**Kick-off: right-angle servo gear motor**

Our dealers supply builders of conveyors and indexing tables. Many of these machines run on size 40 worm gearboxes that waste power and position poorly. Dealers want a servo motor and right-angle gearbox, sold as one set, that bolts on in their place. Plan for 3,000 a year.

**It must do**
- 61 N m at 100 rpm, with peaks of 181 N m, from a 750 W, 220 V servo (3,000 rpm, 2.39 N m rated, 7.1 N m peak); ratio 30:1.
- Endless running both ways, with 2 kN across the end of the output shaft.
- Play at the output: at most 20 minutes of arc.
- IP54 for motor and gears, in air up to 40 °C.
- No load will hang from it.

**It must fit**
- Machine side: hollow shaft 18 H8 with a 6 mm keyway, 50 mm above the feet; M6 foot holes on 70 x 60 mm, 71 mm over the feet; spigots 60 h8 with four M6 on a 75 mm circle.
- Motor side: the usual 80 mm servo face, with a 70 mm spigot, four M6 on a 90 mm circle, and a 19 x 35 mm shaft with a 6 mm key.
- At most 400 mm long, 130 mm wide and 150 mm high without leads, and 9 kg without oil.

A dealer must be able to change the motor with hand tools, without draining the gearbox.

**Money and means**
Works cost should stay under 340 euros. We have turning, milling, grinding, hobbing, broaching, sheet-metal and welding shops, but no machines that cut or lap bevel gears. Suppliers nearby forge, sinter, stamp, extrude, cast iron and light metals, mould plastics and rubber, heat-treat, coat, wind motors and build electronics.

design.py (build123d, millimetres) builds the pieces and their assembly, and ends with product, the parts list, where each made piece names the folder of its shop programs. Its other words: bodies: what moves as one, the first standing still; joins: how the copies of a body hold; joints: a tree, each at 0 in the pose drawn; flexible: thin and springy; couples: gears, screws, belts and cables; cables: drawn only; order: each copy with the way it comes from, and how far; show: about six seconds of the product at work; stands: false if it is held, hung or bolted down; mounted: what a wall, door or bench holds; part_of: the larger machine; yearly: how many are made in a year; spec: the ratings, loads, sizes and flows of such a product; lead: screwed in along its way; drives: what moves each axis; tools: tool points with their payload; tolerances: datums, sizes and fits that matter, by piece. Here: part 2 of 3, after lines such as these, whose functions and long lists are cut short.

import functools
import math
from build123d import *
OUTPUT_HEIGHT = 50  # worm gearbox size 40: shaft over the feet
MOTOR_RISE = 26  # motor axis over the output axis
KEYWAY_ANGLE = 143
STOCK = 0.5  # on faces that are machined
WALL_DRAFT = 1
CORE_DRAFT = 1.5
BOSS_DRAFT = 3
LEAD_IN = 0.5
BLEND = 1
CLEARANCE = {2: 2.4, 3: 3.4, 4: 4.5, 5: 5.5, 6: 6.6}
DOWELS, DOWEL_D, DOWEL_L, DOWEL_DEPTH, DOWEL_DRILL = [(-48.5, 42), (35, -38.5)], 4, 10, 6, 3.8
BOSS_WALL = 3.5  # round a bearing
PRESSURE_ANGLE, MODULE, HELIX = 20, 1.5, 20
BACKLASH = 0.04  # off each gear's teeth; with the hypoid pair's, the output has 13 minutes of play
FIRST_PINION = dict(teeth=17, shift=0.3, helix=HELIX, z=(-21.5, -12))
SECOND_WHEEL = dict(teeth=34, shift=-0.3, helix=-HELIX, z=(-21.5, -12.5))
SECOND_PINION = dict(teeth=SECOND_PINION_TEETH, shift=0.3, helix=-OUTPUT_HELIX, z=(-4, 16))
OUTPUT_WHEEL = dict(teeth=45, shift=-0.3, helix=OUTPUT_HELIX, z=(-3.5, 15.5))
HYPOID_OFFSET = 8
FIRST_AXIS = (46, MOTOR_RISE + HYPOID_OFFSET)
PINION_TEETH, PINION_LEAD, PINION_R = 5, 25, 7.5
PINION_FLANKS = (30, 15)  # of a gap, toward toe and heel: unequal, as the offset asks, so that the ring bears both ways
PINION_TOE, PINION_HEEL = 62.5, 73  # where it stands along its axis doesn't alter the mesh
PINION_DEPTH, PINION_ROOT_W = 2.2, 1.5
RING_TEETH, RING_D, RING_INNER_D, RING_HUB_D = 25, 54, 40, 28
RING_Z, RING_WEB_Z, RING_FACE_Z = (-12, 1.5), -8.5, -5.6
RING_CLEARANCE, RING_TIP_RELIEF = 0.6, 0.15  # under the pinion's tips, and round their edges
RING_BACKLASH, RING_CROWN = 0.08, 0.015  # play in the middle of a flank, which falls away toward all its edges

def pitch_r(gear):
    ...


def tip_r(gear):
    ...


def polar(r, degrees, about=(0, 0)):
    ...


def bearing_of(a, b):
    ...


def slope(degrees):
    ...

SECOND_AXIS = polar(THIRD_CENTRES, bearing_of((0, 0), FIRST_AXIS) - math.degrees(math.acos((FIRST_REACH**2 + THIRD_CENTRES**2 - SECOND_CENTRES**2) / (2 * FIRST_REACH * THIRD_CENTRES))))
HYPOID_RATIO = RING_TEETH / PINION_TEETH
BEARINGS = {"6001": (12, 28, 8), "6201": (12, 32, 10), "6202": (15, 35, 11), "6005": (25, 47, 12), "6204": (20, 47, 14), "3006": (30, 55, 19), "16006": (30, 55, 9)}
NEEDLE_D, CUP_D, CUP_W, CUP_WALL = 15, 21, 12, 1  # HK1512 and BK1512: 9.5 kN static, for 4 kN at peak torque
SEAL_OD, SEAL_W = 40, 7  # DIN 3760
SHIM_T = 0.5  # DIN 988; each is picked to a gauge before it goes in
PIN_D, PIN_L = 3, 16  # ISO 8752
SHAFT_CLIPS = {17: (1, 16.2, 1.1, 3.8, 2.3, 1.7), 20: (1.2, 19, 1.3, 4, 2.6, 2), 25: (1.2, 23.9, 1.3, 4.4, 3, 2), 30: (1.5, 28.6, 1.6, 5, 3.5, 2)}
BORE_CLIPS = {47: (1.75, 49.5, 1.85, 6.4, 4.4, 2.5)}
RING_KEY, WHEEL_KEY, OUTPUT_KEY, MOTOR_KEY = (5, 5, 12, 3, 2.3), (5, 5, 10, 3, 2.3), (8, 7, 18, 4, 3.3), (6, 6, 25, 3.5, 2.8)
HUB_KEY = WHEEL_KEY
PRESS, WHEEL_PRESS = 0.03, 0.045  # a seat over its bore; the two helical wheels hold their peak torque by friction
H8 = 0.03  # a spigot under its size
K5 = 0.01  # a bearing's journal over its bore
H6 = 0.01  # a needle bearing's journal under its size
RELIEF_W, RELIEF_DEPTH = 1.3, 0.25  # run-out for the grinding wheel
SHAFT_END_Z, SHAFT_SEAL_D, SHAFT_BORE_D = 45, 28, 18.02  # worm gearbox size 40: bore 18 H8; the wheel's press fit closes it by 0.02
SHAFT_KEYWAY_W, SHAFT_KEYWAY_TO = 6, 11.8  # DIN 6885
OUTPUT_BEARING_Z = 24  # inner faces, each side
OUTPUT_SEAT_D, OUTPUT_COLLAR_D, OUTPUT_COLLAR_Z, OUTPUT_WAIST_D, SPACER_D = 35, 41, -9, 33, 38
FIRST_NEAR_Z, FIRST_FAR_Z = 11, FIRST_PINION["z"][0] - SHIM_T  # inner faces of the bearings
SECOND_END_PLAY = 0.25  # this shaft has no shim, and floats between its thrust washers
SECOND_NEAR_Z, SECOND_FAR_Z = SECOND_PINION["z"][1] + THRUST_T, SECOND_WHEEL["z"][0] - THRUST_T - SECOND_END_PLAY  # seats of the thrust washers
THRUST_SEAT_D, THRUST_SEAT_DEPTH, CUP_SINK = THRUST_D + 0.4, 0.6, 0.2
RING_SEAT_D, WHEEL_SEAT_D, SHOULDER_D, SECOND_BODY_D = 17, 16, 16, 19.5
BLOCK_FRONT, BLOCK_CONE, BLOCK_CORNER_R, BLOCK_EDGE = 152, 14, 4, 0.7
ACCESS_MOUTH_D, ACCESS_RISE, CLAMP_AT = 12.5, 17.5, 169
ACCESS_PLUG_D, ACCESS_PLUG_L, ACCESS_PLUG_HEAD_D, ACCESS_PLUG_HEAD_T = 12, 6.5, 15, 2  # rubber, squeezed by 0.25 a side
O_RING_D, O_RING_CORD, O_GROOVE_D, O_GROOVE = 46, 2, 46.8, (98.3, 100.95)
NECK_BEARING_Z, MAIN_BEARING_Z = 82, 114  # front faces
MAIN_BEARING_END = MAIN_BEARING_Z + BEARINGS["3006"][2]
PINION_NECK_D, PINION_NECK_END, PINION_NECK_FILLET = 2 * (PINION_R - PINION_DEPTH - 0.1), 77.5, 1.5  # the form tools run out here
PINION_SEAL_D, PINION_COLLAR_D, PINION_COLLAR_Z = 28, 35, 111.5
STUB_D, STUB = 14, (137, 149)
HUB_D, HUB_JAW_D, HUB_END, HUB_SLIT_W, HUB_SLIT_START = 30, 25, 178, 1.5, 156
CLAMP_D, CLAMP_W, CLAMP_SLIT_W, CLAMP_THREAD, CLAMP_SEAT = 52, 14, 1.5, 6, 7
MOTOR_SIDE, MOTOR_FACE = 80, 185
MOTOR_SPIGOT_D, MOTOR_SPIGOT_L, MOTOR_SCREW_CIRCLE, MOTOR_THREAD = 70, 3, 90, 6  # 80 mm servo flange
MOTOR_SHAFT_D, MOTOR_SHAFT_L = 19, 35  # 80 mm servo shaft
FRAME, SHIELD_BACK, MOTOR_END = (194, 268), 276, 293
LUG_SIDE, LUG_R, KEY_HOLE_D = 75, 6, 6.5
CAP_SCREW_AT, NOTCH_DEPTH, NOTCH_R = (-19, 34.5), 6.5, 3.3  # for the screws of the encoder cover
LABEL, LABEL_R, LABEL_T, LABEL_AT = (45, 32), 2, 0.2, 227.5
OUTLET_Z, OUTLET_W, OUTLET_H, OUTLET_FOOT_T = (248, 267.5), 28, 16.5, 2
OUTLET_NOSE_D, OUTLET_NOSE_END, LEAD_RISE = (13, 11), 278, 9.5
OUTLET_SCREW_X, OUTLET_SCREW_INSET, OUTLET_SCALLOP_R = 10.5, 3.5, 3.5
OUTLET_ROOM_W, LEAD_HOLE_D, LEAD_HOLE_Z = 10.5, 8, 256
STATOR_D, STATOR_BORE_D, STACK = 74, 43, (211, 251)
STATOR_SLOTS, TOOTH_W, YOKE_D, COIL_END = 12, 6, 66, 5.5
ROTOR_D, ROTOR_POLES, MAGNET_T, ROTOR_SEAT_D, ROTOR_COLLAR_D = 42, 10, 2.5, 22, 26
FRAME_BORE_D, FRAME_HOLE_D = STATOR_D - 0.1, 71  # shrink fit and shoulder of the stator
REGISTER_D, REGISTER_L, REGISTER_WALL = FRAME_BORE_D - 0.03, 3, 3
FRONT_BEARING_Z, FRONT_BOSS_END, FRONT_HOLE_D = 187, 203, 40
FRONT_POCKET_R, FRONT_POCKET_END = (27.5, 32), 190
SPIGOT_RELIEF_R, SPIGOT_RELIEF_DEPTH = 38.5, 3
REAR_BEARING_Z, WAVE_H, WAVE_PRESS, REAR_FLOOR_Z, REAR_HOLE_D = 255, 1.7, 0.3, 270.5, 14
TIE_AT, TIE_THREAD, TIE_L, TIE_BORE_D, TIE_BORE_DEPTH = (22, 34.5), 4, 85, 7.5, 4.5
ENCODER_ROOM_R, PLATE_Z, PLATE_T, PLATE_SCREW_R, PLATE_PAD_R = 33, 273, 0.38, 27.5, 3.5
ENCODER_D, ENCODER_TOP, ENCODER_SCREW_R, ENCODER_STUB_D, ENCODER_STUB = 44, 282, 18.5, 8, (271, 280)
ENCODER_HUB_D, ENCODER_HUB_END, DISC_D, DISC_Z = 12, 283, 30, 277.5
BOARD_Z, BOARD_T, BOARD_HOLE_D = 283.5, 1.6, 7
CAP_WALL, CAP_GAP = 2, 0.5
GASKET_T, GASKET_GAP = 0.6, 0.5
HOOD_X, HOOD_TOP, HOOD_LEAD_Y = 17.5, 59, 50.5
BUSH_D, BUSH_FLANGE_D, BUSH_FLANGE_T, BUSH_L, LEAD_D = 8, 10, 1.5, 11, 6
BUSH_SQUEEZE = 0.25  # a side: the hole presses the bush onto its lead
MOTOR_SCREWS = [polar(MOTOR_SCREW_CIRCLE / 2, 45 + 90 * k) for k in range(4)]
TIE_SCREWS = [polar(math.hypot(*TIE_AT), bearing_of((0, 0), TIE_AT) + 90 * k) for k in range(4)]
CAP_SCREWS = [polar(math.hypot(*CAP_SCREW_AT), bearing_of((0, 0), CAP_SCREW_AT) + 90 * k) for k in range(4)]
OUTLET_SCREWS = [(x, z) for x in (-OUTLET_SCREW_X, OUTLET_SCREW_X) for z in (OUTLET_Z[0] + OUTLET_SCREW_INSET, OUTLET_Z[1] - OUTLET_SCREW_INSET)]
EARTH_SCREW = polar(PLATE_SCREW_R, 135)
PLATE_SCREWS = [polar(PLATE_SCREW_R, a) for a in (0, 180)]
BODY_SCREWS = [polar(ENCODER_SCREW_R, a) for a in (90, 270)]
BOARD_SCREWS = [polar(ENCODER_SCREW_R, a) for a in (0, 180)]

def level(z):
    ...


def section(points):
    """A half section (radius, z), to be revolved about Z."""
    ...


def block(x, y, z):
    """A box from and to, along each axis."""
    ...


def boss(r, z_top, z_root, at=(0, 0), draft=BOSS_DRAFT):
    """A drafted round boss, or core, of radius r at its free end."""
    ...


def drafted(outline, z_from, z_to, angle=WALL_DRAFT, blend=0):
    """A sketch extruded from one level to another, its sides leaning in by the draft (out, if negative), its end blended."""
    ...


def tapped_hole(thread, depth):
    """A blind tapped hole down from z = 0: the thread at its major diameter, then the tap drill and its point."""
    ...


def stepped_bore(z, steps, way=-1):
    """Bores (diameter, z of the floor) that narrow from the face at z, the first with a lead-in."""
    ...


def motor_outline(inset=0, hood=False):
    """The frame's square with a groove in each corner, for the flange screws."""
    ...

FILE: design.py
def front_shield_cores():
    """The bearing's seat, the hole behind it, and leads for the screw holes."""
    (_, d, width), face, back = BEARINGS["6204"], MOTOR_FACE - STOCK, FRAME[0] + STOCK
    leads = [boss(CLEARANCE[thread] / 2 - 0.7, back, face, at, CORE_DRAFT) for places, thread in ((MOTOR_SCREWS, MOTOR_THREAD), (TIE_SCREWS, TIE_THREAD)) for at in places]
    return [boss(d / 2 - STOCK - 0.5, FRONT_BEARING_Z + width - STOCK, face - MOTOR_SPIGOT_L, draft=CORE_DRAFT), boss(FRONT_HOLE_D / 2, FRONT_BOSS_END, FRONT_BEARING_Z + 10), *leads]


@functools.cache
def front_shield_casting():
    spigot, seat_r = MOTOR_FACE - MOTOR_SPIGOT_L, BEARINGS["6204"][1] / 2
    back = FRAME[0] + STOCK
    with BuildSketch() as pockets:
        Circle(FRONT_POCKET_R[1])
        Circle(FRONT_POCKET_R[0], mode=Mode.SUBTRACT)
        with PolarLocations(0, 2, 45, 180):
            Rectangle(MOTOR_SIDE, 4, mode=Mode.SUBTRACT)
        fillet(pockets.vertices(), 1.2)
    with BuildPart() as casting:
        with BuildSketch(mode=Mode.PRIVATE) as flange:
            RectangleRounded(MOTOR_SIDE, MOTOR_SIDE, BLOCK_CORNER_R + 1)
        add(drafted(flange.sketch, back, MOTOR_FACE - STOCK))
        add(boss(MOTOR_SPIGOT_D / 2 + STOCK, spigot - STOCK, MOTOR_FACE))
        add(boss(STATOR_D / 2 + STOCK, FRAME[0] + REGISTER_L + STOCK, FRAME[0]))
        add(boss(STATOR_D / 2 - REGISTER_WALL, back, FRAME[0] + REGISTER_L + 1), mode=Mode.SUBTRACT)
        add(boss(seat_r + BOSS_WALL, FRONT_BOSS_END, FRAME[0] - 1))
        add([drafted(pocket, spigot - STOCK, FRONT_POCKET_END, BOSS_DRAFT, BLEND / 2) for pocket in pockets.faces()], mode=Mode.SUBTRACT)
        spigot_r, relief_floor = MOTOR_SPIGOT_D / 2 + STOCK + 0.1, MOTOR_FACE + SPIGOT_RELIEF_DEPTH
        revolve(section([(spigot_r, MOTOR_FACE - 1), (spigot_r + 0.2, relief_floor), (SPIGOT_RELIEF_R - 0.2, relief_floor), (SPIGOT_RELIEF_R, MOTOR_FACE - 1)]), axis=Axis.Z, mode=Mode.SUBTRACT)
        for core in front_shield_cores():
            add(core, mode=Mode.SUBTRACT)
    return casting.part


def make_front_shield():
    spigot, (_, seat_d, width) = MOTOR_FACE - MOTOR_SPIGOT_L, BEARINGS["6204"]
    pilot, register, top, reach = (MOTOR_SPIGOT_D - H8) / 2, REGISTER_D / 2, FRAME[0] + REGISTER_L, MOTOR_SIDE
    with BuildPart() as shield:
        add(front_shield_casting())
        revolve(section([(0, spigot), (pilot - LEAD_IN, spigot), (pilot, spigot + LEAD_IN), (pilot, MOTOR_FACE), (reach, MOTOR_FACE), (reach, spigot - 2), (0, spigot - 2)]), axis=Axis.Z, mode=Mode.SUBTRACT)
        revolve(section([(register - 5, top), (register - LEAD_IN, top), (register, top - LEAD_IN), (register, FRAME[0]), (reach, FRAME[0]), (reach, top + 2), (register - 5, top + 2)]), axis=Axis.Z, mode=Mode.SUBTRACT)
        add(stepped_bore(spigot, [(seat_d, FRONT_BEARING_Z + width)], 1), mode=Mode.SUBTRACT)
        with BuildSketch(level(FRONT_BEARING_Z)):
            Circle(BORE_CLIPS[seat_d][1] / 2)
        extrude(amount=-BORE_CLIPS[seat_d][2], mode=Mode.SUBTRACT)
        with Locations(*[(*at, MOTOR_FACE) for at in MOTOR_SCREWS]):
            Hole(CLEARANCE[MOTOR_THREAD] / 2, FRAME[0] - MOTOR_FACE)
        with Locations(*[Location((*at, MOTOR_FACE), (180, 0, 0)) for at in TIE_SCREWS]):
            CounterBoreHole(CLEARANCE[TIE_THREAD] / 2, TIE_BORE_D / 2, TIE_BORE_DEPTH, FRAME[0] - MOTOR_FACE)
    return shield.part


FRONT_REGISTER_END = FRAME[0] + REGISTER_L + 0.5


def make_motor_frame():
    with BuildPart() as frame:
        extrude(level(FRAME[0]) * motor_outline(), amount=FRAME[1] - FRAME[0])
        add(stepped_bore(FRAME[0], [(FRAME_BORE_D, FRONT_REGISTER_END)], 1), mode=Mode.SUBTRACT)
        add(stepped_bore(FRAME[1], [(FRAME_BORE_D, STACK[0]), (FRAME_HOLE_D, FRAME[0])]), mode=Mode.SUBTRACT)
        with BuildSketch(level(FRAME[0])):
            with Locations(*TIE_SCREWS):
                Circle(CLEARANCE[TIE_THREAD] / 2)
        extrude(amount=FRAME[1] - FRAME[0], mode=Mode.SUBTRACT)
        # way for the motor's leads and threads for their outlet
        with BuildSketch(Plane.XZ.offset(-MOTOR_SIDE / 2)):
            with Locations((0, LEAD_HOLE_Z)):
                Circle(LEAD_HOLE_D / 2)
            with Locations(*OUTLET_SCREWS):
                Circle(3 / 2)
        extrude(amount=8, mode=Mode.SUBTRACT)
    return frame.part


def rear_shield_pin():
    return boss(REAR_HOLE_D / 2, REAR_FLOOR_Z, REAR_BEARING_Z + 10)


@functools.cache
def rear_shield_casting():
    front, back, seat_r = FRAME[1] - STOCK, SHIELD_BACK + STOCK, BEARINGS["6202"][1] / 2
    with BuildSketch() as outline:
        add(motor_outline(hood=True))
        RectangleRounded(LUG_SIDE, LUG_SIDE, LUG_R)
    with BuildPart() as casting:
        add(drafted(outline.sketch, front, back))
        add(boss(STATOR_D / 2 + STOCK, FRAME[1] - REGISTER_L - STOCK, FRAME[1]))
        add(boss(STATOR_D / 2 - REGISTER_WALL, front, FRAME[1] - REGISTER_L - 1), mode=Mode.SUBTRACT)
        add(boss(seat_r + BOSS_WALL, REAR_BEARING_Z, FRAME[1]))
        add(boss(ENCODER_ROOM_R, REAR_FLOOR_Z, back + 1), mode=Mode.SUBTRACT)
        for at in PLATE_SCREWS:
            add(boss(PLATE_PAD_R, PLATE_Z, REAR_FLOOR_Z - 1, at))
        add(boss(PLATE_PAD_R, PLATE_Z - 1, REAR_FLOOR_Z - 1, EARTH_SCREW))
        add(boss(seat_r - STOCK - 0.4, REAR_BEARING_Z + BEARINGS["6202"][2] + WAVE_H - STOCK, REAR_BEARING_Z - 1, draft=CORE_DRAFT), mode=Mode.SUBTRACT)
        add(rear_shield_pin(), mode=Mode.SUBTRACT)
    return casting.part


def make_rear_shield():
    (_, seat_d, width), register, top, reach = BEARINGS["6202"], REGISTER_D / 2, FRAME[1] - REGISTER_L, MOTOR_SIDE
    with BuildPart() as shield:
        add(rear_shield_casting())
        split(bisect_by=level(SHIELD_BACK), keep=Keep.BOTTOM)
        revolve(section([(register - 5, top), (register - LEAD_IN, top), (register, top + LEAD_IN), (register, FRAME[1]), (reach, FRAME[1]), (reach, top - 2), (register - 5, top - 2)]), axis=Axis.Z, mode=Mode.SUBTRACT)
        add(stepped_bore(REAR_BEARING_Z, [(seat_d, REAR_BEARING_Z + width + WAVE_H)], 1), mode=Mode.SUBTRACT)
        # a key reaches the flange screws through the lugs
        for places, d in ((MOTOR_SCREWS, KEY_HOLE_D), (TIE_SCREWS, TIE_THREAD), ([*CAP_SCREWS, *PLATE_SCREWS, EARTH_SCREW], 3)):
            with Locations(*[(*at, SHIELD_BACK) for at in places]):
                Hole(d / 2, SHIELD_BACK - FRAME[1] + 1)
    return shield.part


CAP_Z = SHIELD_BACK + CAP_GAP
CAP_SEAT_Z = MOTOR_END - NOTCH_DEPTH


def screw_notches(r):
    """From each screw of the encoder cover out to the corner that it lies by."""
    with BuildSketch() as notches:
        with PolarLocations(0, 4):
            with Locations((CAP_SCREW_AT[0] - 5, CAP_SCREW_AT[1] + 5)):
                RectangleRounded(2 * r + 10, 2 * r + 10, r)
    return notches.sketch


def encoder_cover_room():
    with BuildPart() as room:
        add(drafted(motor_outline(CAP_WALL, hood=True), CAP_Z, MOTOR_END - CAP_WALL, blend=BLEND / 2))
        add([drafted(notch, MOTOR_END, CAP_Z - 1) for notch in screw_notches(NOTCH_R + CAP_WALL).faces()], mode=Mode.SUBTRACT)
    return room.part


def cap_screw_pins():
    return [boss(CLEARANCE[3] / 2, CAP_SEAT_Z, CAP_Z, at, WALL_DRAFT) for at in CAP_SCREWS]


def make_encoder_cover():
    with BuildPart() as cap:
        add(drafted(motor_outline(hood=True), CAP_Z, MOTOR_END))
        fillet(cap.edges().group_by(Axis.Z)[-1], 0.8)
        add(encoder_cover_room(), mode=Mode.SUBTRACT)
        add([drafted(notch, MOTOR_END, CAP_SEAT_Z) for notch in screw_notches(NOTCH_R).faces()], mode=Mode.SUBTRACT)
        add(cap_screw_pins(), mode=Mode.SUBTRACT)
        with Locations((HOOD_X, HOOD_LEAD_Y, MOTOR_END)):
            Hole(BUSH_D / 2, CAP_WALL + 1)
    return cap.part


OUTLET_L = OUTLET_Z[1] - OUTLET_Z[0]
OUTLET_HOLES = [(z - OUTLET_Z[0], x) for x, z in OUTLET_SCREWS]


def outlet_room():
    with BuildSketch() as room:
        with Locations((OUTLET_L / 2, 0)):
            RectangleRounded(OUTLET_L - 2 * CAP_WALL, OUTLET_ROOM_W, 0.5)
            RectangleRounded(2.5, OUTLET_W - 2 * CAP_WALL, 0.8)
    return drafted(room.sketch, 0, OUTLET_H - CAP_WALL + 0.3)


def outlet_pin():
    return Solid.make_cone(BUSH_D / 2, BUSH_D / 2 + 0.15, OUTLET_NOSE_END - OUTLET_Z[1] + 4, Plane((OUTLET_L - CAP_WALL - 1, 0, LEAD_RISE), z_dir=(1, 0, 0)))


def make_power_outlet():
    """X runs along the motor from the outlet's front face, Z up from the frame."""
    with BuildPart() as outlet:
        with BuildSketch():
            with Locations((OUTLET_L / 2, 0)):
                RectangleRounded(OUTLET_L, OUTLET_W, 2)
        extrude(amount=OUTLET_H, taper=WALL_DRAFT)
        fillet(outlet.edges().group_by(Axis.Z)[-1], 1.2)
        with BuildSketch(mode=Mode.PRIVATE) as scallops:
            with Locations(*[(x + math.copysign(2, x - OUTLET_L / 2), y + math.copysign(2, y)) for x, y in OUTLET_HOLES]):
                RectangleRounded(2 * OUTLET_SCALLOP_R + 4, 2 * OUTLET_SCALLOP_R + 4, OUTLET_SCALLOP_R)
        add([drafted(scallop, OUTLET_H, OUTLET_FOOT_T) for scallop in scallops.faces()], mode=Mode.SUBTRACT)
        nose = Plane((OUTLET_L - 1, 0, LEAD_RISE), z_dir=(1, 0, 0))
        add(Solid.make_cone(OUTLET_NOSE_D[0] / 2, OUTLET_NOSE_D[1] / 2, OUTLET_NOSE_END - OUTLET_Z[1] + 1, nose))
        add(outlet_room(), mode=Mode.SUBTRACT)
        add(outlet_pin(), mode=Mode.SUBTRACT)
        with Locations(*OUTLET_HOLES):
            Hole(CLEARANCE[3] / 2, OUTLET_FOOT_T)
    return outlet.part


def make_label():
    with BuildPart() as label:
        with BuildSketch():
            RectangleRounded(*LABEL, LABEL_R)
        extrude(amount=LABEL_T)
    return label.part


# ================================================================ shafts: steps are (diameter, z where the step ends, True on a seat that is ground)
def shaft_outline(start, steps, stock=0):
    """The outside of a stepped shaft as (radius, z), with a lead-in on every step; stock is left on the ground seats."""
    radii, points = [0, *[d / 2 for d, _, _ in steps], 0], []
    for k, (d, end, ground) in enumerate(steps):
        r, over, ends = d / 2, stock if ground else 0, []
        for z, way, other in ((start, 1, radii[k]), (end, -1, radii[k + 2])):
            c = r - other if r - other < 0.9 else min(LEAD_IN, 0.4 * (r - other), 0.4 * (end - start))
            ends.append([(r - c, z), (r + over, z + way * (c + over))] if c > 0.1 else [(r + over, z)])
        points += [p for p in ends[0] + ends[1][::-1] if not points or math.dist(p, points[-1]) > 0.001]
        start = end
    return points


def reliefs(start, steps):
    """The run-out groove where a ground seat meets a shoulder, as (root diameter, from, to)."""
    grooves = []
    for k, (d, end, ground) in enumerate(steps):
        if ground and k and steps[k - 1][0] > d + 0.1:
            grooves.append((d - 2 * RELIEF_DEPTH, start, start + RELIEF_W))
        if ground and k + 1 < len(steps) and steps[k + 1][0] > d + 0.1:
            grooves.append((d - 2 * RELIEF_DEPTH, end - RELIEF_W, end))
        start = end
    return grooves


def clip_groove(size, z, way):
    """A DIN 471 groove that starts at the face z of what the circlip holds."""
    _, d, width, *_ = SHAFT_CLIPS[size]
    return (d, *sorted((z, z + way * width)))


def turned(outline, grooves=()):
    """A turned shaft, from its outline and its grooves."""
    with BuildPart() as shaft:
        revolve(section([(0, outline[0][1]), *outline, (0, outline[-1][1])]), axis=Axis.Z)
        for d, a, b in grooves:
            revolve(section([(d / 2, a), (d / 2 + 3, a), (d / 2 + 3, b), (d / 2, b)]), axis=Axis.Z, mode=Mode.SUBTRACT)
    return shaft.part


def key_plane(seat_d, key, z, angle=0):
    """The floor of a keyseat, with x along the shaft."""
    return Plane((*polar(seat_d / 2 - key[3], angle), z), x_dir=(0, 0, 1), z_dir=(*polar(1, angle), 0))


def key_outline(plane, key):
    with BuildSketch(plane) as outline:
        SlotOverall(key[2], key[0])
    return outline.sketch


def keyseat(plane, key):
    with BuildPart() as seat:
        extrude(key_outline(plane, key), amount=key[1] + 2)
    return seat.part


def keyway(bore_d, key, z):
    """A broached keyway toward +X."""
    return block((0, bore_d / 2 + key[4]), (-key[0] / 2, key[0] / 2), (z[0] - 1, z[1] + 1))


def twist(gear, z):
    """How far the teeth have turned between the gear's lower face and z, in degrees."""
    return math.degrees((z - gear["z"][0]) * slope(gear["helix"]) / pitch_r(gear))


def tooth_gaps(gear):
    """The gaps of an involute helical gear; a tooth points to +X at the lower face."""
    teeth, (low, high), r = gear["teeth"], gear["z"], pitch_r(gear)
    pressure = math.atan(slope(PRESSURE_ANGLE) / math.cos(math.radians(gear["helix"])))
    base, root, outside = r * math.cos(pressure), r - MODULE * (1.25 - gear["shift"]), tip_r(gear) + 0.3

    def half_gap(radius):
        roll = math.acos(min(base / radius, 1))
        tooth = (math.pi / 2 + 2 * gear["shift"] * slope(PRESSURE_ANGLE)) / teeth - BACKLASH / 2 / r
        return 180 / teeth - math.degrees(tooth + math.tan(pressure) - pressure - math.tan(roll) + roll)

    middle = 180 / teeth + twist(gear, low - 0.2)
    radii = [root + (outside - root) * (k / 6) ** 1.3 for k in range(7)]
    flanks = [[polar(radius, middle + side * half_gap(radius)) for radius in radii] for side in (-1, 1)]
    with BuildSketch(level(low - 0.2)) as gap:
        with BuildLine():
            Spline(*flanks[0])
            Line(flanks[0][-1], flanks[1][-1])
            Spline(*flanks[1])
            Line(flanks[1][0], flanks[0][0])
        make_face()
    one = Solid.extrude_linear_with_rotation(gap.sketch.face(), (0, 0, 0), (0, 0, high - low + 0.4), twist(gear, high + 0.4))
    return [one.rotate(Axis.Z, 360 * k / teeth) for k in range(teeth)]


def meshing_turn(gear, axis, mate, mate_axis, mate_turn):
    """How a gear must be turned for a gap to face its mate's tooth."""
    z, line = sum(gear["z"]) / 2, bearing_of(mate_axis, axis)
    ahead = (mate_turn + twist(mate, z) - line) * mate["teeth"]
    return (line + 180 + (180 - ahead) / gear["teeth"] - twist(gear, z)) % (360 / gear["teeth"])


WHEEL_TURN = KEYWAY_ANGLE + 180  # the output wheel's key lies opposite the keyway of the bore
SECOND_TURN = meshing_turn(SECOND_PINION, SECOND_AXIS, OUTPUT_WHEEL, (0, 0), WHEEL_TURN)
FIRST_TURN = meshing_turn(FIRST_PINION, FIRST_AXIS, SECOND_WHEEL, SECOND_AXIS, SECOND_TURN)
INPUT_TURN = 90  # keys upward, so that the clamp screw lies behind its access hole
PINION_PHASE = (FIRST_TURN * HYPOID_RATIO - INPUT_TURN) % (360 / PINION_TEETH)

# ---------------------------------------------------------------- hollow shaft
OUTPUT_JOURNAL_END = OUTPUT_BEARING_Z + BEARINGS["16006"][2] + 0.5
HOLLOW_SHAFT = (-SHAFT_END_Z, [(SHAFT_SEAL_D, -OUTPUT_JOURNAL_END, True), (30 + K5, SHIM_T - OUTPUT_BEARING_Z, True), (OUTPUT_WAIST_D, OUTPUT_COLLAR_Z, False), (OUTPUT_COLLAR_D, OUTPUT_WHEEL["z"][0], False), (OUTPUT_SEAT_D + WHEEL_PRESS, OUTPUT_WHEEL["z"][1] - 0.3, True), (30 + K5, OUTPUT_JOURNAL_END, True), (SHAFT_SEAL_D, SHAFT_END_Z, True)])
OUTPUT_KEY_PLANE = key_plane(OUTPUT_SEAT_D, OUTPUT_KEY, sum(OUTPUT_WHEEL["z"]) / 2 - 0.4, 180)


def hollow_shaft_outline(stock=0):
    """Both ends taper, to lead the lip seals on."""
    r, nose = SHAFT_SEAL_D / 2 + stock, SHAFT_SEAL_D / 2 - 0.8
    taper_end = SHAFT_END_Z - (r - nose) / slope(20)
    return [(nose, -SHAFT_END_Z), (r, -taper_end), *shaft_outline(*HOLLOW_SHAFT, stock)[2:-2], (r, taper_end), (nose, SHAFT_END_Z)]


def make_hollow_shaft():
    with BuildPart() as shaft:
        add(turned(hollow_shaft_outline(), reliefs(*HOLLOW_SHAFT)))
        for end in (-1, 1):
            add(stepped_bore(end * SHAFT_END_Z, [(SHAFT_BORE_D, -end)], -end), mode=Mode.SUBTRACT)
        add(block((0, SHAFT_KEYWAY_TO), (-SHAFT_KEYWAY_W / 2, SHAFT_KEYWAY_W / 2), (-SHAFT_END_Z, SHAFT_END_Z)), mode=Mode.SUBTRACT)
        add(keyseat(OUTPUT_KEY_PLANE, OUTPUT_KEY), mode=Mode.SUBTRACT)
    return shaft.part


def ring_section(bore_d, outer_d, z, c=LEAD_IN):
    """A ring's half section, with all four edges chamfered."""
    a, b, (low, high) = bore_d / 2, outer_d / 2, z
    return section([(a + c, low), (b - c, low), (b, low + c), (b, high - c), (b - c, high), (a + c, high), (a, high - c), (a, low + c)])


SPACER_BORE_D, SPACER_EDGE, SPACER_Z = 30.1, 0.3, (OUTPUT_WHEEL["z"][1], OUTPUT_BEARING_Z)


def make_output_spacer():
    with BuildPart() as spacer:
        revolve(ring_section(SPACER_BORE_D, SPACER_D, SPACER_Z, SPACER_EDGE), axis=Axis.Z)
    return spacer.part


def wheel(gear, bore_d, key):
    with BuildPart() as part:
        revolve(ring_section(bore_d, 2 * tip_r(gear), gear["z"]), axis=Axis.Z)
        add(tooth_gaps(gear), mode=Mode.SUBTRACT)
        add(keyway(bore_d, key, gear["z"]), mode=Mode.SUBTRACT)
    return part.part


def make_output_wheel():
    return wheel(OUTPUT_WHEEL, OUTPUT_SEAT_D, OUTPUT_KEY)


def make_second_wheel():
    return wheel(SECOND_WHEEL, WHEEL_SEAT_D, WHEEL_KEY)


# ---------------------------------------------------------------- intermediate shafts
JOURNAL_L = CUP_W - CUP_WALL - 0.2  # the needles run on the hardened shaft
CUP_FLOOR_Z, CUP_FLOOR_GAP = SECOND_FAR_Z - CUP_SINK - CUP_W + CUP_WALL, 0.3  # the shaft stays off the closed cup's floor at the end of its play
SECOND_SHAFT = (CUP_FLOOR_Z + CUP_FLOOR_GAP + SECOND_END_PLAY, [(NEEDLE_D - H6, SECOND_WHEEL["z"][0] + 0.2, True), (WHEEL_SEAT_D + WHEEL_PRESS, SECOND_WHEEL["z"][1], True), (SECOND_BODY_D, SECOND_PINION["z"][0], False), (2 * tip_r(SECOND_PINION), SECOND_PINION["z"][1], False), (NEEDLE_D - H6, SECOND_NEAR_Z + JOURNAL_L + 1, True)])
WHEEL_KEY_PLANE = key_plane(WHEEL_SEAT_D, WHEEL_KEY, SECOND_WHEEL["z"][0] + 1.2 + WHEEL_KEY[2] / 2)
FIRST_SHAFT = (FIRST_FAR_Z - BEARINGS["6201"][2] + 0.3, [(12 + K5, FIRST_PINION["z"][0], True), (2 * tip_r(FIRST_PINION), FIRST_PINION["z"][1], False), (RING_SEAT_D + PRESS, RING_Z[1] + 3.5, True), (SHOULDER_D, FIRST_NEAR_Z, False), (12 + K5, FIRST_NEAR_Z + BEARINGS["6001"][2] - 0.3, True)])
FIRST_GROOVES = [*reliefs(*FIRST_SHAFT), clip_groove(RING_SEAT_D, RING_Z[1], 1)]
RING_KEY_PLANE = key_plane(RING_SEAT_D, RING_KEY, sum(RING_Z) / 2 + 0.3)


def make_second_shaft():
    with BuildPart() as shaft:
        add(turned(shaft_outline(*SECOND_SHAFT), reliefs(*SECOND_SHAFT)))
        add(tooth_gaps(SECOND_PINION), mode=Mode.SUBTRACT)
        add(keyseat(WHEEL_KEY_PLANE, WHEEL_KEY), mode=Mode.SUBTRACT)
    return shaft.part


def make_first_shaft():
    with BuildPart() as shaft:
        add(turned(shaft_outline(*FIRST_SHAFT), FIRST_GROOVES))
        add(tooth_gaps(FIRST_PINION), mode=Mode.SUBTRACT)
        add(keyseat(RING_KEY_PLANE, RING_KEY), mode=Mode.SUBTRACT)
    return shaft.part


# ---------------------------------------------------------------- hypoid pair
PINION_SHAFT = (PINION_NECK_END, [(25 + K5, NECK_BEARING_Z + BEARINGS["6005"][2], True), (PINION_SEAL_D, PINION_COLLAR_Z, True), (PINION_COLLAR_D, MAIN_BEARING_Z, False), (30 + K5, STUB[0], True), (STUB_D + PRESS, STUB[1], True)])
MAIN_CLIP_Z = MAIN_BEARING_END + SHIM_T  # the shim holds the circlip against the far wall of its groove
PINION_GROOVES = [*reliefs(*PINION_SHAFT), clip_groove(25, NECK_BEARING_Z, -1), clip_groove(30, MAIN_CLIP_Z + SHAFT_CLIPS[30][0], -1)]
STUB_KEY_PLANE = key_plane(STUB_D, HUB_KEY, sum(STUB) / 2 + 0.2)


def pinion_outline(stock=0):
    teeth = [(PINION_R - LEAD_IN, PINION_TOE), (PINION_R, PINION_TOE + LEAD_IN), (PINION_R, PINION_NECK_END)]
    return [*teeth, *shaft_outline(*PINION_SHAFT, stock)]


def pinion_gap():
    """One spiral gap, lofted through its sections in planes through the axis."""
    sections, root, height = [], PINION_R - PINION_DEPTH, PINION_DEPTH + 0.5
    toe_side, heel_side = [PINION_ROOT_W / 2 + height * slope(flank) for flank in PINION_FLANKS]
    for k in range(17):
        z = PINION_TOE - 2 + k * (PINION_HEEL - PINION_TOE + 4.5) / 16
        angle = PINION_PHASE + 180 / PINION_TEETH - 360 * (z - PINION_TOE) / PINION_LEAD
        corners = ((root, -PINION_ROOT_W / 2), (root + height, -toe_side), (root + height, heel_side), (root, PINION_ROOT_W / 2))
        sections.append(Wire.make_polygon([(*polar(r, angle), z + along) for r, along in corners]))
    return Solid.make_loft(sections)


def make_hypoid_pinion():
    with BuildPart() as pinion:
        add(turned(pinion_outline(), PINION_GROOVES))
        with BuildSketch(Plane.XZ):
            with Locations((PINION_NECK_D / 2, PINION_HEEL)):
                RectangleRounded(PINION_R, PINION_NECK_END - PINION_HEEL, PINION_NECK_FILLET, align=(Align.MIN, Align.MIN))
        revolve(axis=Axis.Z, mode=Mode.SUBTRACT)
        with PolarLocations(0, PINION_TEETH):
            add(pinion_gap(), mode=Mode.SUBTRACT)
        add(keyseat(STUB_KEY_PLANE, HUB_KEY), mode=Mode.SUBTRACT)
    return pinion.part


def ring_flank(r, depth, side):
    """The angle to which a tooth of the pinion sweeps the ring gear, at radius r and at that depth behind the pinion's axis: side -1 faces the toe, 1 the heel."""
    per_radian, half_pitch = PINION_LEAD / math.tau, PINION_LEAD / PINION_TEETH / 2
    lean, swept = slope(PINION_FLANKS[side < 0]), []
    for k in range(-700, 701):
        across = k / 100
        z = FIRST_AXIS[0] + math.sqrt(r**2 - (across - HYPOID_OFFSET) ** 2)
        under_tip = PINION_R - math.hypot(depth, across)
        if under_tip >= -RING_TIP_RELIEF:
            half_tooth = half_pitch - PINION_ROOT_W / 2 - (PINION_DEPTH - under_tip) * lean
            half_tooth += RING_CROWN * (2 * under_tip / PINION_DEPTH - 1) ** 2
            pinion_turn = math.atan2(across, depth) + (z - PINION_TOE - side * half_tooth) / per_radian
            swept.append(side * (math.asin((across - HYPOID_OFFSET) / r) - pinion_turn / HYPOID_RATIO))
    middle, half_face = (RING_D + RING_INNER_D) / 4, (RING_D - RING_INNER_D) / 4
    return side * (max(swept) + (RING_BACKLASH / 2 + RING_CROWN * ((r - middle) / half_face) ** 2) / middle)


def ring_gap():
    """One gap of the ring gear: the room that a pinion tooth sweeps, with backlash and a round root."""
    sections, depths = [], [PINION_R - up for up in (-0.05, 0.2, 0.5, 0.9, 1.3, 1.7, 2.1)]
    for k in range(10):
        r = RING_INNER_D / 2 - 0.5 + k * (RING_D - RING_INNER_D + 2) / 18
        middle = sum(ring_flank(r, depths[0], side) for side in (-1, 1)) / 2
        plane = Plane((*polar(r, math.degrees(middle)), 0), x_dir=(-math.sin(middle), math.cos(middle), 0), z_dir=(math.cos(middle), math.sin(middle), 0))
        flanks = [[], []]
        for depth in depths:
            for flank, side in zip(flanks, (-1, 1)):
                angle = 0
                for _ in range(4):
                    angle = ring_flank(r / math.cos(angle), depth, side) - middle
                flank.append((r * math.tan(angle), -depth))
        with BuildLine(plane) as outline:
            Spline(*flanks[0][::-1])
            ThreePointArc(flanks[0][0], (0, -PINION_R - RING_CLEARANCE), flanks[1][0])
            Spline(*flanks[1])
            Line(flanks[1][-1], flanks[0][-1])
        sections.append(outline.wire())
    return Solid.make_loft(sections)

def ring_gear_outline(bore_d=RING_SEAT_D):
    (back, front), bore, hub, toe, heel, c = RING_Z, bore_d / 2, RING_HUB_D / 2, RING_INNER_D / 2, RING_D / 2, LEAD_IN
    return [(bore, front - c), (bore + c, front), (hub - c, front), (hub, front - c), (hub, RING_WEB_Z), (toe, RING_WEB_Z), (toe, RING_FACE_Z), (heel, RING_FACE_Z), (heel, back + c), (heel - c, back), (bore + c, back), (bore, back + c)]


def make_ring_gear():
    with BuildPart() as gear:
        revolve(section(ring_gear_outline()), axis=Axis.Z)
        with PolarLocations(0, RING_TEETH):
            add(ring_gap(), mode=Mode.SUBTRACT)
        add(keyway(RING_SEAT_D, RING_KEY, RING_Z), mode=Mode.SUBTRACT)
    return gear.part


# ---------------------------------------------------------------- coupling
CLAMP_Z = (CLAMP_AT - CLAMP_W / 2, CLAMP_AT + CLAMP_W / 2)
CLAMP_HUB = (STUB[0], [(HUB_D, CLAMP_Z[0], False), (HUB_JAW_D - 0.02, HUB_END, False)])
HUB_BORES = [(MOTOR_SHAFT_D, STUB[1] + 0.5), (STUB_D, STUB[0] - 1)]
HUB_SLOT_START = MOTOR_FACE - MOTOR_SHAFT_L + 2
MOTOR_KEY_PLANE = key_plane(MOTOR_SHAFT_D, MOTOR_KEY, HUB_SLOT_START + 1 + MOTOR_KEY[2] / 2)
HUB_SLOT = (*MOTOR_KEY[:2], HUB_END - HUB_SLOT_START + MOTOR_KEY[0], (HUB_D - MOTOR_SHAFT_D) / 2 + 1, 0)  # open at the hub's end
HUB_SLOT_PLANE = key_plane(HUB_D, HUB_SLOT, HUB_SLOT_START + HUB_SLOT[2] / 2)
CLAMP_SCREW_PLANE = Plane((ACCESS_RISE, CLAMP_SEAT, CLAMP_AT), z_dir=(0, 1, 0))
CLAMP_BORE_D = 11  # counterbore
BALANCE_D, BALANCE_HOLES = 6.8, [polar((CLAMP_D + HUB_JAW_D) / 4, angle) for angle in (160, 200, 240)]  # opposite slit and counterbore
# A pin in the ring stands loose in a hole of the hub, and keeps the slack ring's screw behind its access hole
CLAMP_PIN_PLANE, HUB_PIN_HOLE_D = Plane((-CLAMP_D / 2, 0, CLAMP_AT), z_dir=(-1, 0, 0)), PIN_D + 0.4


def make_clamp_hub():
    """A slit and the slot for the motor's key part the hub's end into jaws."""
    with BuildPart() as hub:
        add(turned(shaft_outline(*CLAMP_HUB)))
        add(stepped_bore(HUB_END, HUB_BORES), mode=Mode.SUBTRACT)
        add(stepped_bore(STUB[0], [(STUB_D, STUB[1])], 1), mode=Mode.SUBTRACT)
        add(keyway(STUB_D, HUB_KEY, STUB), mode=Mode.SUBTRACT)
        add(keyseat(HUB_SLOT_PLANE, HUB_SLOT), mode=Mode.SUBTRACT)
        add(block((-HUB_SLIT_W / 2, HUB_SLIT_W / 2), (-HUB_D, HUB_D), (HUB_SLIT_START, HUB_END)), mode=Mode.SUBTRACT)
        with Locations(CLAMP_PIN_PLANE):
            Hole(HUB_PIN_HOLE_D / 2, CLAMP_D / 2)
    return hub.part


def make_clamp_ring():
    with BuildPart() as ring:
        revolve(ring_section(HUB_JAW_D, CLAMP_D, CLAMP_Z), axis=Axis.Z)
        add(block((0, CLAMP_D), (-CLAMP_SLIT_W / 2, CLAMP_SLIT_W / 2), CLAMP_Z), mode=Mode.SUBTRACT)
        for d, length in ((CLAMP_BORE_D, CLAMP_D / 2), (CLEARANCE[CLAMP_THREAD], -CLAMP_SEAT), (CLAMP_THREAD, -CLAMP_D)):
            with BuildSketch(CLAMP_SCREW_PLANE):
                Circle(d / 2)
            extrude(amount=length, mode=Mode.SUBTRACT)
        with Locations(*[(*at, CLAMP_Z[1]) for at in BALANCE_HOLES]):
            Hole(BALANCE_D / 2, CLAMP_W)
        with Locations(CLAMP_PIN_PLANE):
            Hole(PIN_D / 2, CLAMP_D / 2)
    return ring.part


# ---------------------------------------------------------------- gaskets
def cap_gasket_outline():
    with BuildSketch() as gasket:
        add(motor_outline(0.2, hood=True))
        Circle(ENCODER_ROOM_R, mode=Mode.SUBTRACT)
        with Locations(*CAP_SCREWS):
            Circle(CLEARANCE[3] / 2, mode=Mode.SUBTRACT)
    return gasket.sketch


def make_encoder_gasket():
    with BuildPart() as gasket:
        extrude(cap_gasket_outline(), amount=GASKET_T)
    return gasket.part


def outlet_gasket_outline():
    with BuildSketch() as gasket:
        with Locations((OUTLET_L / 2, 0)):
            RectangleRounded(OUTLET_L, OUTLET_W, 2)
        with Locations((LEAD_HOLE_Z - OUTLET_Z[0], 0)):
            Circle(LEAD_HOLE_D / 2 + 1.2, mode=Mode.SUBTRACT)
        with Locations(*OUTLET_HOLES):
            Circle(CLEARANCE[3] / 2, mode=Mode.SUBTRACT)
    return gasket.sketch


def make_outlet_gasket():
    with BuildPart() as gasket:
        extrude(outlet_gasket_outline(), amount=GASKET_T)
    return gasket.part


# ================================================================ inside the motor
FRONT_CLIP = clip_groove(20, FRONT_BEARING_Z, -1)
ROTOR_SHAFT = (MOTOR_FACE - MOTOR_SHAFT_L, [(MOTOR_SHAFT_D - 0.01, MOTOR_FACE - MOTOR_SPIGOT_L, True), (20 + K5, FRONT_BEARING_Z + BEARINGS["6204"][2], True), (ROTOR_COLLAR_D, STACK[0], False), (ROTOR_SEAT_D + PRESS, STACK[1], True), (20, REAR_BEARING_Z, False), (15 + K5, REAR_BEARING_Z + BEARINGS["6202"][2], True), (ENCODER_HUB_D, ENCODER_STUB[0], False), (ENCODER_STUB_D - 0.01, ENCODER_STUB[1], True)])
ROTOR_GROOVES = [*reliefs(*ROTOR_SHAFT), FRONT_CLIP]
CENTRE_THREAD_DEPTH = 8


def make_rotor_shaft():
    with BuildPart() as shaft:
        add(turned(shaft_outline(*ROTOR_SHAFT), ROTOR_GROOVES))
        add(keyseat(MOTOR_KEY_PLANE, MOTOR_KEY), mode=Mode.SUBTRACT)
        with Locations((0, 0, ENCODER_STUB[1])):
            add(tapped_hole(3, CENTRE_THREAD_DEPTH), mode=Mode.SUBTRACT)
    return shaft.part


def make_stator_core():
    with BuildPart() as core:
        with BuildSketch(level(STACK[0])):
            Circle(STATOR_BORE_D / 2 + 1.5)
            with PolarLocations(STATOR_BORE_D / 2, STATOR_SLOTS, 180 / STATOR_SLOTS):
                Rectangle(5, 1.5, mode=Mode.SUBTRACT)
            with PolarLocations(STATOR_D / 4, STATOR_SLOTS):
                Rectangle(STATOR_D / 2 - 2, TOOTH_W)
            add(Face(Wire.make_circle(STATOR_D / 2), [Wire.make_circle(YOKE_D / 2)]))
            Circle(STATOR_BORE_D / 2, mode=Mode.SUBTRACT)
        extrude(amount=STACK[1] - STACK[0])
    return core.part


BUS_RING_R, BUS_RING_END = (28, 32.5), LEAD_HOLE_Z + 2.5


def make_stator_winding():
    """A coil on each tooth, and the ring that connects them to the three leads."""
    length, inner, outer = STACK[1] - STACK[0], STATOR_BORE_D / 2 + 1.7, YOKE_D / 2 - 1.2
    with BuildPart() as coil:
        for r in (inner, outer):
            with BuildSketch(Plane((r, 0, sum(STACK) / 2), x_dir=(0, 1, 0), z_dir=(1, 0, 0))):
                RectangleRounded(2 * r * slope(180 / STATOR_SLOTS) - 0.6, length + 2 * COIL_END, 4.5)
        loft()
        add(block((0, STATOR_D), (-TOOTH_W / 2, TOOTH_W / 2), STACK), mode=Mode.SUBTRACT)
    with BuildPart() as winding:
        with PolarLocations(0, STATOR_SLOTS):
            add(coil.part)
        revolve(ring_section(2 * BUS_RING_R[0], 2 * BUS_RING_R[1], (STACK[1] + COIL_END - 1, BUS_RING_END)), axis=Axis.Z)
    return winding.part


def make_rotor():
    with BuildPart() as rotor:
        with BuildSketch(level(STACK[0])):
            Circle(ROTOR_D / 2)
            with PolarLocations(ROTOR_D / 2, ROTOR_POLES):
                Rectangle(2 * MAGNET_T, 1.5, mode=Mode.SUBTRACT)
            Circle(ROTOR_SEAT_D / 2, mode=Mode.SUBTRACT)
        extrude(amount=STACK[1] - STACK[0])
    return rotor.part


BODY_THREAD_DEPTH = 5.5


def make_encoder_body():
    """The lamp shines through the code disc onto the receiver."""
    base, room = PLATE_Z + PLATE_T, DISC_D / 2 + 1
    with BuildPart() as body:
        revolve(ring_section(ENCODER_HUB_D + 0.1, ENCODER_D, (base, ENCODER_TOP), 0.3), axis=Axis.Z)
        with BuildSketch(level(DISC_Z - 2)):
            Circle(room)
        extrude(amount=5, mode=Mode.SUBTRACT)
        for z in ((DISC_Z - 2.5, DISC_Z - 0.4), (DISC_Z + 1.3, DISC_Z + 3.5)):
            add(block((-3, 3), (room - 6, room + 1), z))
        with BuildSketch(level(ENCODER_TOP)):
            with Locations(*BOARD_SCREWS):
                Circle(2.4)
        extrude(amount=BOARD_Z - ENCODER_TOP)
        with Locations(*[(*at, BOARD_Z) for at in BOARD_SCREWS], *[Location((*at, base), (180, 0, 0)) for at in BODY_SCREWS]):
            Hole(1, BODY_THREAD_DEPTH)
    return body.part


def make_encoder_hub():
    hub, stub = ENCODER_HUB_D / 2, ENCODER_STUB_D / 2
    with BuildPart() as part:
        revolve(section([(stub, ENCODER_STUB[0]), (hub, ENCODER_STUB[0]), (hub, DISC_Z), (DISC_D / 2, DISC_Z), (DISC_D / 2, DISC_Z + 1), (hub, DISC_Z + 1), (hub, ENCODER_HUB_END), (CLEARANCE[3] / 2, ENCODER_HUB_END), (CLEARANCE[3] / 2, ENCODER_STUB[1] + 0.2), (stub, ENCODER_STUB[1] + 0.2)]), axis=Axis.Z)
    return part.part


PLATE_R, PLATE_HOLE_D, PLATE_SLOT_R, PLATE_SLOT_W, PLATE_SLOT_SWEEP = 31.5, 16, 23, 2, 130
PHASING = 360 / (ROTOR_POLES / 2)  # a whole pair of poles


def encoder_plate_outline():
    """Stiff against turning; the inner slots let it give along the shaft, and the outer ones turn under their screws to phase the encoder."""
    with BuildSketch() as plate:
        Circle(PLATE_R)
        Circle(PLATE_HOLE_D / 2, mode=Mode.SUBTRACT)
        for middle in (0, 180):
            for r, sweep, width in ((PLATE_SLOT_R, PLATE_SLOT_SWEEP, PLATE_SLOT_W), (PLATE_SCREW_R, PHASING, CLEARANCE[3])):
                SlotArc(CenterArc((0, 0), r, middle - sweep / 2, sweep, mode=Mode.PRIVATE), width, mode=Mode.SUBTRACT)
        with Locations(*BODY_SCREWS):
            Circle(CLEARANCE[2] / 2, mode=Mode.SUBTRACT)
    return plate.sketch


def make_encoder_plate():
    with BuildPart() as plate:
        extrude(encoder_plate_outline(), amount=PLATE_T)
    return plate.part


BOARD_SCREW_HOLE_D = 2.2


def make_encoder_board():
    with BuildPart() as board:
        with BuildSketch():
            Circle(ENCODER_D / 2)
            Circle(BOARD_HOLE_D / 2, mode=Mode.SUBTRACT)
            with Locations(*BOARD_SCREWS):
                Circle(BOARD_SCREW_HOLE_D / 2, mode=Mode.SUBTRACT)
        extrude(amount=BOARD_T)
    return board.part


# ================================================================ standard parts
def ball_tracks(name, play=0):
    bore, outside, width = BEARINGS[name]
    rows = (0.28, 0.72) if name == "3006" else (0.5,)
    return [Solid.make_torus((bore + outside) / 4, 0.13 * (outside - bore) + play, level(row * width)) for row in rows]


def make_inner_ring(name):
    bore, outside, width = BEARINGS[name]
    with BuildPart() as ring:
        revolve(ring_section(bore, bore + 0.32 * (outside - bore), (0, width), 0.3), axis=Axis.Z)
        add(ball_tracks(name, 0.03), mode=Mode.SUBTRACT)
    return ring.part


def make_outer_ring(name):
    # balls and cage are one ring with the outer race
    bore, outside, width = BEARINGS[name]
    cage, land, r, c = (bore + 0.32 * (outside - bore)) / 2 + 0.05, (bore + 0.68 * (outside - bore)) / 2, outside / 2, 0.3
    with BuildPart() as ring:
        revolve(section([(cage, c), (land, c), (land, 0), (r - c, 0), (r, c), (r, width - c), (r - c, width), (land, width), (land, width - c), (cage, width - c)]), axis=Axis.Z)
        add(ball_tracks(name))
    return ring.part


def make_needle_bearing(closed=False):
    """A drawn cup, open at z = 0."""
    # needles and cage are one ring with the cup
    bore, lip, r, inner = NEEDLE_D / 2 + 0.02, NEEDLE_D / 2 + 0.4, CUP_D / 2, CUP_W - CUP_WALL
    end = 0 if closed else lip
    with BuildPart() as cup:
        with BuildSketch(Plane.XZ) as half:
            Polygon((lip, 0), (r, 0), (r, CUP_W), (end, CUP_W), (end, inner), (bore, inner), (bore, CUP_WALL), (lip, CUP_WALL), align=None)
            fillet(half.vertices().group_by(Axis.X)[-1], 0.8)
        revolve(axis=Axis.Z)
    return cup.part


def make_shaft_seal(d):
    """DIN 3760 A: the air side lies on z = 0."""
    r, h, w = d / 2, (SEAL_OD - d) / 2, SEAL_W  # as fitted: the free lip is smaller and the free case larger
    case = [(0.93, 0), (1, 0.1), (1, 0.9), (0.93, 1), (0.76, 1), (0.72, 0.95), (0.72, 0.28)]
    lip = [(0.3, 0.28), (0.25, 0.42), (0.3, 0.56), (0.3, 0.76), (0.36, 0.8), (0.36, 0.88), (0.3, 0.95), (0.23, 0.95), (0, 0.72), (0.205, 0.28), (0.05, 0.1), (0.05, 0.04), (0.2, 0.08), (0.26, 0.08), (0.26, 0)]
    with BuildPart() as seal:
        revolve(section([*[(r + a * h, b * w) for a, b in case], *[(r + a * w, b * w) for a, b in lip]]), axis=Axis.Z)
        with Locations((0, 0, 0.66 * w)):
            Torus(r + 0.34 * w, 0.07 * w)
        with PolarLocations(r + 0.62 * h, 8, 22.5):
            Box(1.4, 1.4, 0.6, mode=Mode.SUBTRACT)
    return seal.part


def make_shaft_circlip(size):
    t, groove, _, lug, back, hole = SHAFT_CLIPS[size]
    inner, gap = groove / 2, 0.18 * size
    across = gap / 2 + hole
    with BuildPart() as ring:
        with BuildSketch():
            with Locations((0, 0.2 * back)):
                Circle(inner + 0.8 * back)
            with Locations((-across, -0.6 * inner), (across, -0.6 * inner)):
                Rectangle(2 * hole, inner + lug, align=(Align.CENTER, Align.MAX))
            Circle(inner + lug, mode=Mode.INTERSECT)
            Circle(inner, mode=Mode.SUBTRACT)
            Rectangle(gap, inner + 2 * lug, align=(Align.CENTER, Align.MAX), mode=Mode.SUBTRACT)
            down = math.sqrt((inner + lug - hole) ** 2 - across**2)
            with Locations((-across, -down), (across, -down)):
                Circle(hole / 2, mode=Mode.SUBTRACT)
        extrude(amount=t)
    return ring.part


def make_bore_circlip(size):
    t, groove, _, lug, back, hole = BORE_CLIPS[size]
    outer, gap = groove / 2, 0.155 * size
    reach = outer - lug + hole
    turn = math.degrees(math.asin((gap / 2 + hole) / reach))
    with BuildPart() as ring:
        with BuildSketch():
            Circle(outer + back)
            with Locations((0, -0.2 * back)):
                Circle(outer - 0.8 * back, mode=Mode.SUBTRACT)
            with PolarLocations(outer, 2, -90 - turn, 4 * turn):
                Rectangle(2 * lug, 2 * hole + 1)
            Circle(outer, mode=Mode.INTERSECT)
            Rectangle(gap, 2 * outer, align=(Align.CENTER, Align.MAX), mode=Mode.SUBTRACT)
            with PolarLocations(reach, 2, -90 - turn, 4 * turn):
                Circle(hole / 2, mode=Mode.SUBTRACT)
        extrude(amount=t)
    return ring.part


def make_key(key):
    with BuildPart() as part:
        with BuildSketch():
            SlotOverall(key[2], key[0])
        extrude(amount=key[1])
        chamfer(part.edges().filter_by(Plane.XY), 0.3)
    return part.part


def make_washer(bore_d, outer_d, t):
    with BuildPart() as washer:
        with BuildSketch():
            Circle(outer_d / 2)
            Circle(bore_d / 2, mode=Mode.SUBTRACT)
        extrude(amount=t)
    return washer.part


def make_wave_washer():
    """Higher than its gap, so that it presses."""
    t = 0.4
    wave = (WAVE_H + WAVE_PRESS - t) / 2
    rims = [Edge.make_spline([(*polar(d / 2, a), wave + wave * math.cos(math.radians(3 * a))) for a in range(0, 360, 10)], periodic=True) for d in (29, 34.6)]
    with BuildPart() as washer:
        extrude(Face.make_surface_from_curves(*rims), amount=t, dir=(0, 0, 1))
    return washer.part


def make_o_ring():
    with BuildPart() as ring:
        Torus(O_RING_D / 2 + O_RING_CORD / 2, O_RING_CORD / 2)
    return ring.part


def make_cap_screw(d, length):
    """ISO 4762."""
    head_d, socket = {2: (3.8, 1.5), 3: (5.5, 2.5), 4: (7, 3), 5: (8.5, 4), 6: (10, 5)}[d]
    with BuildPart() as screw:
        revolve(section([(0, -length), (0.38 * d, -length), (d / 2, 0.12 * d - length), (d / 2, 0), (head_d / 2, 0), (head_d / 2, 0.9 * d), (head_d / 2 - 0.1 * d, d), (0, d)]), axis=Axis.Z)
        with BuildSketch(level(d)):
            RegularPolygon(socket / 2, 6, major_radius=False)
        extrude(amount=-0.55 * d, mode=Mode.SUBTRACT)
    return screw.part


def make_dowel():
    with BuildPart() as dowel:
        Cylinder(DOWEL_D / 2, DOWEL_L, align=(Align.CENTER, Align.CENTER, Align.MIN))
        chamfer(dowel.edges().filter_by(GeomType.CIRCLE), 0.3)
    return dowel.part


def make_spring_pin():
    """ISO 8752, as fitted."""
    with BuildPart() as pin:
        revolve(ring_section(0.6 * PIN_D, PIN_D, (-PIN_L, 0), 0.2), axis=Axis.Z)
        add(block((-0.2, 0.2), (0, PIN_D), (-PIN_L, 0)), mode=Mode.SUBTRACT)
    return pin.part


def make_fill_plug():
    """M10 x 1, with a relief valve: warm air leaves through its bore and under its cap."""
    # ball and spring are left out
    with BuildPart() as plug:
        revolve(section([(0, -8), (4.3, -8), (5, -7.3), (5, -1.5), (4.2, -1.5), (4.2, 0), (7, 0), (7, 1.5), (3.5, 1.5), (3.5, 6), (5, 6), (5, 6.6), (4.6, 7), (0, 7)]), axis=Axis.Z)
        with BuildSketch(level(1.5)):
            RegularPolygon(6, 6, major_radius=False)
        extrude(amount=3.5)
        with BuildSketch(level(-8)):
            Circle(2)
        extrude(amount=10, mode=Mode.SUBTRACT)
    return plug.part


def make_lead_bush(wall=None):
    """Its flange lies inside, under z = 0; in a thin wall a barb catches outside."""
    r = BUSH_D / 2 + BUSH_SQUEEZE
    shank = [(r, wall), (r + 0.45, wall), (r + 0.45, wall + 1)] if wall else [(r, BUSH_L - 1)]
    with BuildPart() as bush:
        revolve(section([(LEAD_D / 2, -BUSH_FLANGE_T), (BUSH_FLANGE_D / 2, -BUSH_FLANGE_T), (BUSH_FLANGE_D / 2, 0), (r, 0), *shank, (BUSH_D / 2 - 0.5, BUSH_L), (LEAD_D / 2, BUSH_L)]), axis=Axis.Z)
    return bush.part


def make_snap_bush():
    """Lines the hole in the frame; its flange lies outside, over z = 0, and four legs catch inside."""
    r, wall = LEAD_HOLE_D / 2, (MOTOR_SIDE - FRAME_BORE_D) / 2 + 0.35
    with BuildPart() as bush:
        revolve(section([(r - 0.7, 0.8), (r + 0.8, 0.8), (r + 0.8, 0), (r, 0), (r, -wall), (r + 0.4, -wall), (r - 0.3, -wall - 1.5), (r - 0.7, -wall - 1.5)]), axis=Axis.Z)
        with PolarLocations(0, 2, 45, 180):
            Box(2 * LEAD_HOLE_D, 1.5, 2 * wall, align=(Align.CENTER, Align.CENTER, Align.MAX), mode=Mode.SUBTRACT)
    return bush.part


def make_access_plug():
    """Its head lies outside, over z = 0; the hollow shank is squeezed in the access hole."""
    shank, head, end, top = ACCESS_PLUG_D / 2, ACCESS_PLUG_HEAD_D / 2, -ACCESS_PLUG_L, ACCESS_PLUG_HEAD_T
    with BuildPart() as plug:
        revolve(section([(0, 0), (shank - 2.5, 0), (shank - 2.5, end), (shank - 0.5, end), (shank, end + 0.5), (shank, 0), (head, 0), (head, top - 0.5), (head - 0.5, top), (0, top)]), axis=Axis.Z)
    return plug.part


EARTH_TAG_T, EARTH_TAG_L, EARTH_WASHER_T = 0.6, 9, 0.4


def make_earth_tag():
    with BuildPart() as tag:
        with BuildSketch():
            Circle(3)
            Rectangle(EARTH_TAG_L, 2.6, align=(Align.MIN, Align.CENTER))
            Circle(1.6, mode=Mode.SUBTRACT)
        extrude(amount=EARTH_TAG_T)
        add(Solid.make_cylinder(1.4, 4, Plane((EARTH_TAG_L - 4, 0, 1.45), z_dir=(1, 0, 0))))
    return tag.part


PLUG_L, PLUG_PITCH = 24, 4.2


def make_plug(columns, rows):
    """A keyed free plug; its lead comes in at z = 0."""
    with BuildPart() as plug:
        with BuildSketch():
            RectangleRounded(columns * PLUG_PITCH + 1.5, rows * PLUG_PITCH + 1.5, 0.8)
        extrude(amount=PLUG_L)
        add(block((-1.5, 1.5), (0, rows * PLUG_PITCH / 2 + 2.5), (PLUG_L / 2, PLUG_L)))
        with BuildSketch(level(PLUG_L)):
            with GridLocations(PLUG_PITCH, PLUG_PITCH, columns, rows):
                Rectangle(3.2, 3.2)
        extrude(amount=-8, mode=Mode.SUBTRACT)
    return plug.part


# ================================================================ places
AXIS_HEIGHT = OUTPUT_HEIGHT + MOTOR_RISE
BOX = Location((0, 0, OUTPUT_HEIGHT), (90, 0, 0))
LINE = Location(Plane.YZ.shift_origin((0, 0, AXIS_HEIGHT)))
OUTPUT = BOX * Rot(0, 0, KEYWAY_ANGLE)
SECOND = BOX * Pos(*SECOND_AXIS) * Rot(0, 0, SECOND_TURN)
FIRST = BOX * Pos(*FIRST_AXIS) * Rot(0, 0, FIRST_TURN)
INPUT = LINE * Rot(0, 0, INPUT_TURN)
OUTLET = Pos(OUTLET_Z[0], 0, AXIS_HEIGHT + MOTOR_SIDE / 2 + GASKET_GAP)
EARTH_TAG = LINE * Location((*EARTH_SCREW, FRAME[1] - STOCK - EARTH_WASHER_T), (180, 0, -45))
POWER_BUSH = OUTLET * Location((OUTLET_L - CAP_WALL, 0, LEAD_RISE), (0, 90, 0))
ENCODER_BUSH = LINE * Pos(HOOD_X, HOOD_LEAD_Y, MOTOR_END - CAP_WALL)


def up(z, at=(0, 0)):
    return Pos(*at, z)


def down(z, at=(0, 0)):
    return Location((*at, z), (180, 0, 0))


def point(place, *at):
    return [round(v, 3) for v in (place * Pos(*at)).position]


def way(place, *along):
    return [round(a - b, 3) for a, b in zip(point(place, *along), point(place, 0, 0, 0))]


def copies(name, count):
    return [f"{name}-{k + 1}" for k in range(count)]


# ---------------------------------------------------------------- the two leads lie in a hank over the motor's end
HANK = Location((300, -25, 121), (0, 0, 41))  # X runs along the hank
# each turn: where along the hank it lies, and where across it (y, z) the lead comes in and goes out
POWER_TURNS = [(62, (35, -31), (0, -16)), (-52, (-1, 16), (8, -23)), (5, (-18, -1), (20, -1)), (-69, (-11, 5), (31, 0))]
ENCODER_TURNS = [(78, (26, -12), (1, 21)), (-59, (11, 14), (-17, -10)), (10, (-18, -9), (15, 13)), (-39, (23, 3), (-13, 12))]
TWIST_TIE_X, TWIST_TIE = 3, [(-21, -12), (-20, 3), (-14, 15), (7, 21), (19, 14), (27, 3), (19, -4), (4, -6), (-19, -13.5)]
POWER_PLUG = HANK * Location(Plane.YZ.shift_origin((0, 16, 8)).offset(67))
ENCODER_PLUG = HANK * Location(Plane.YZ.shift_origin((0, -8, 11)).offset(97))


def on(place, at, along):
    return ["frame", point(place, *at), way(place, *along)]
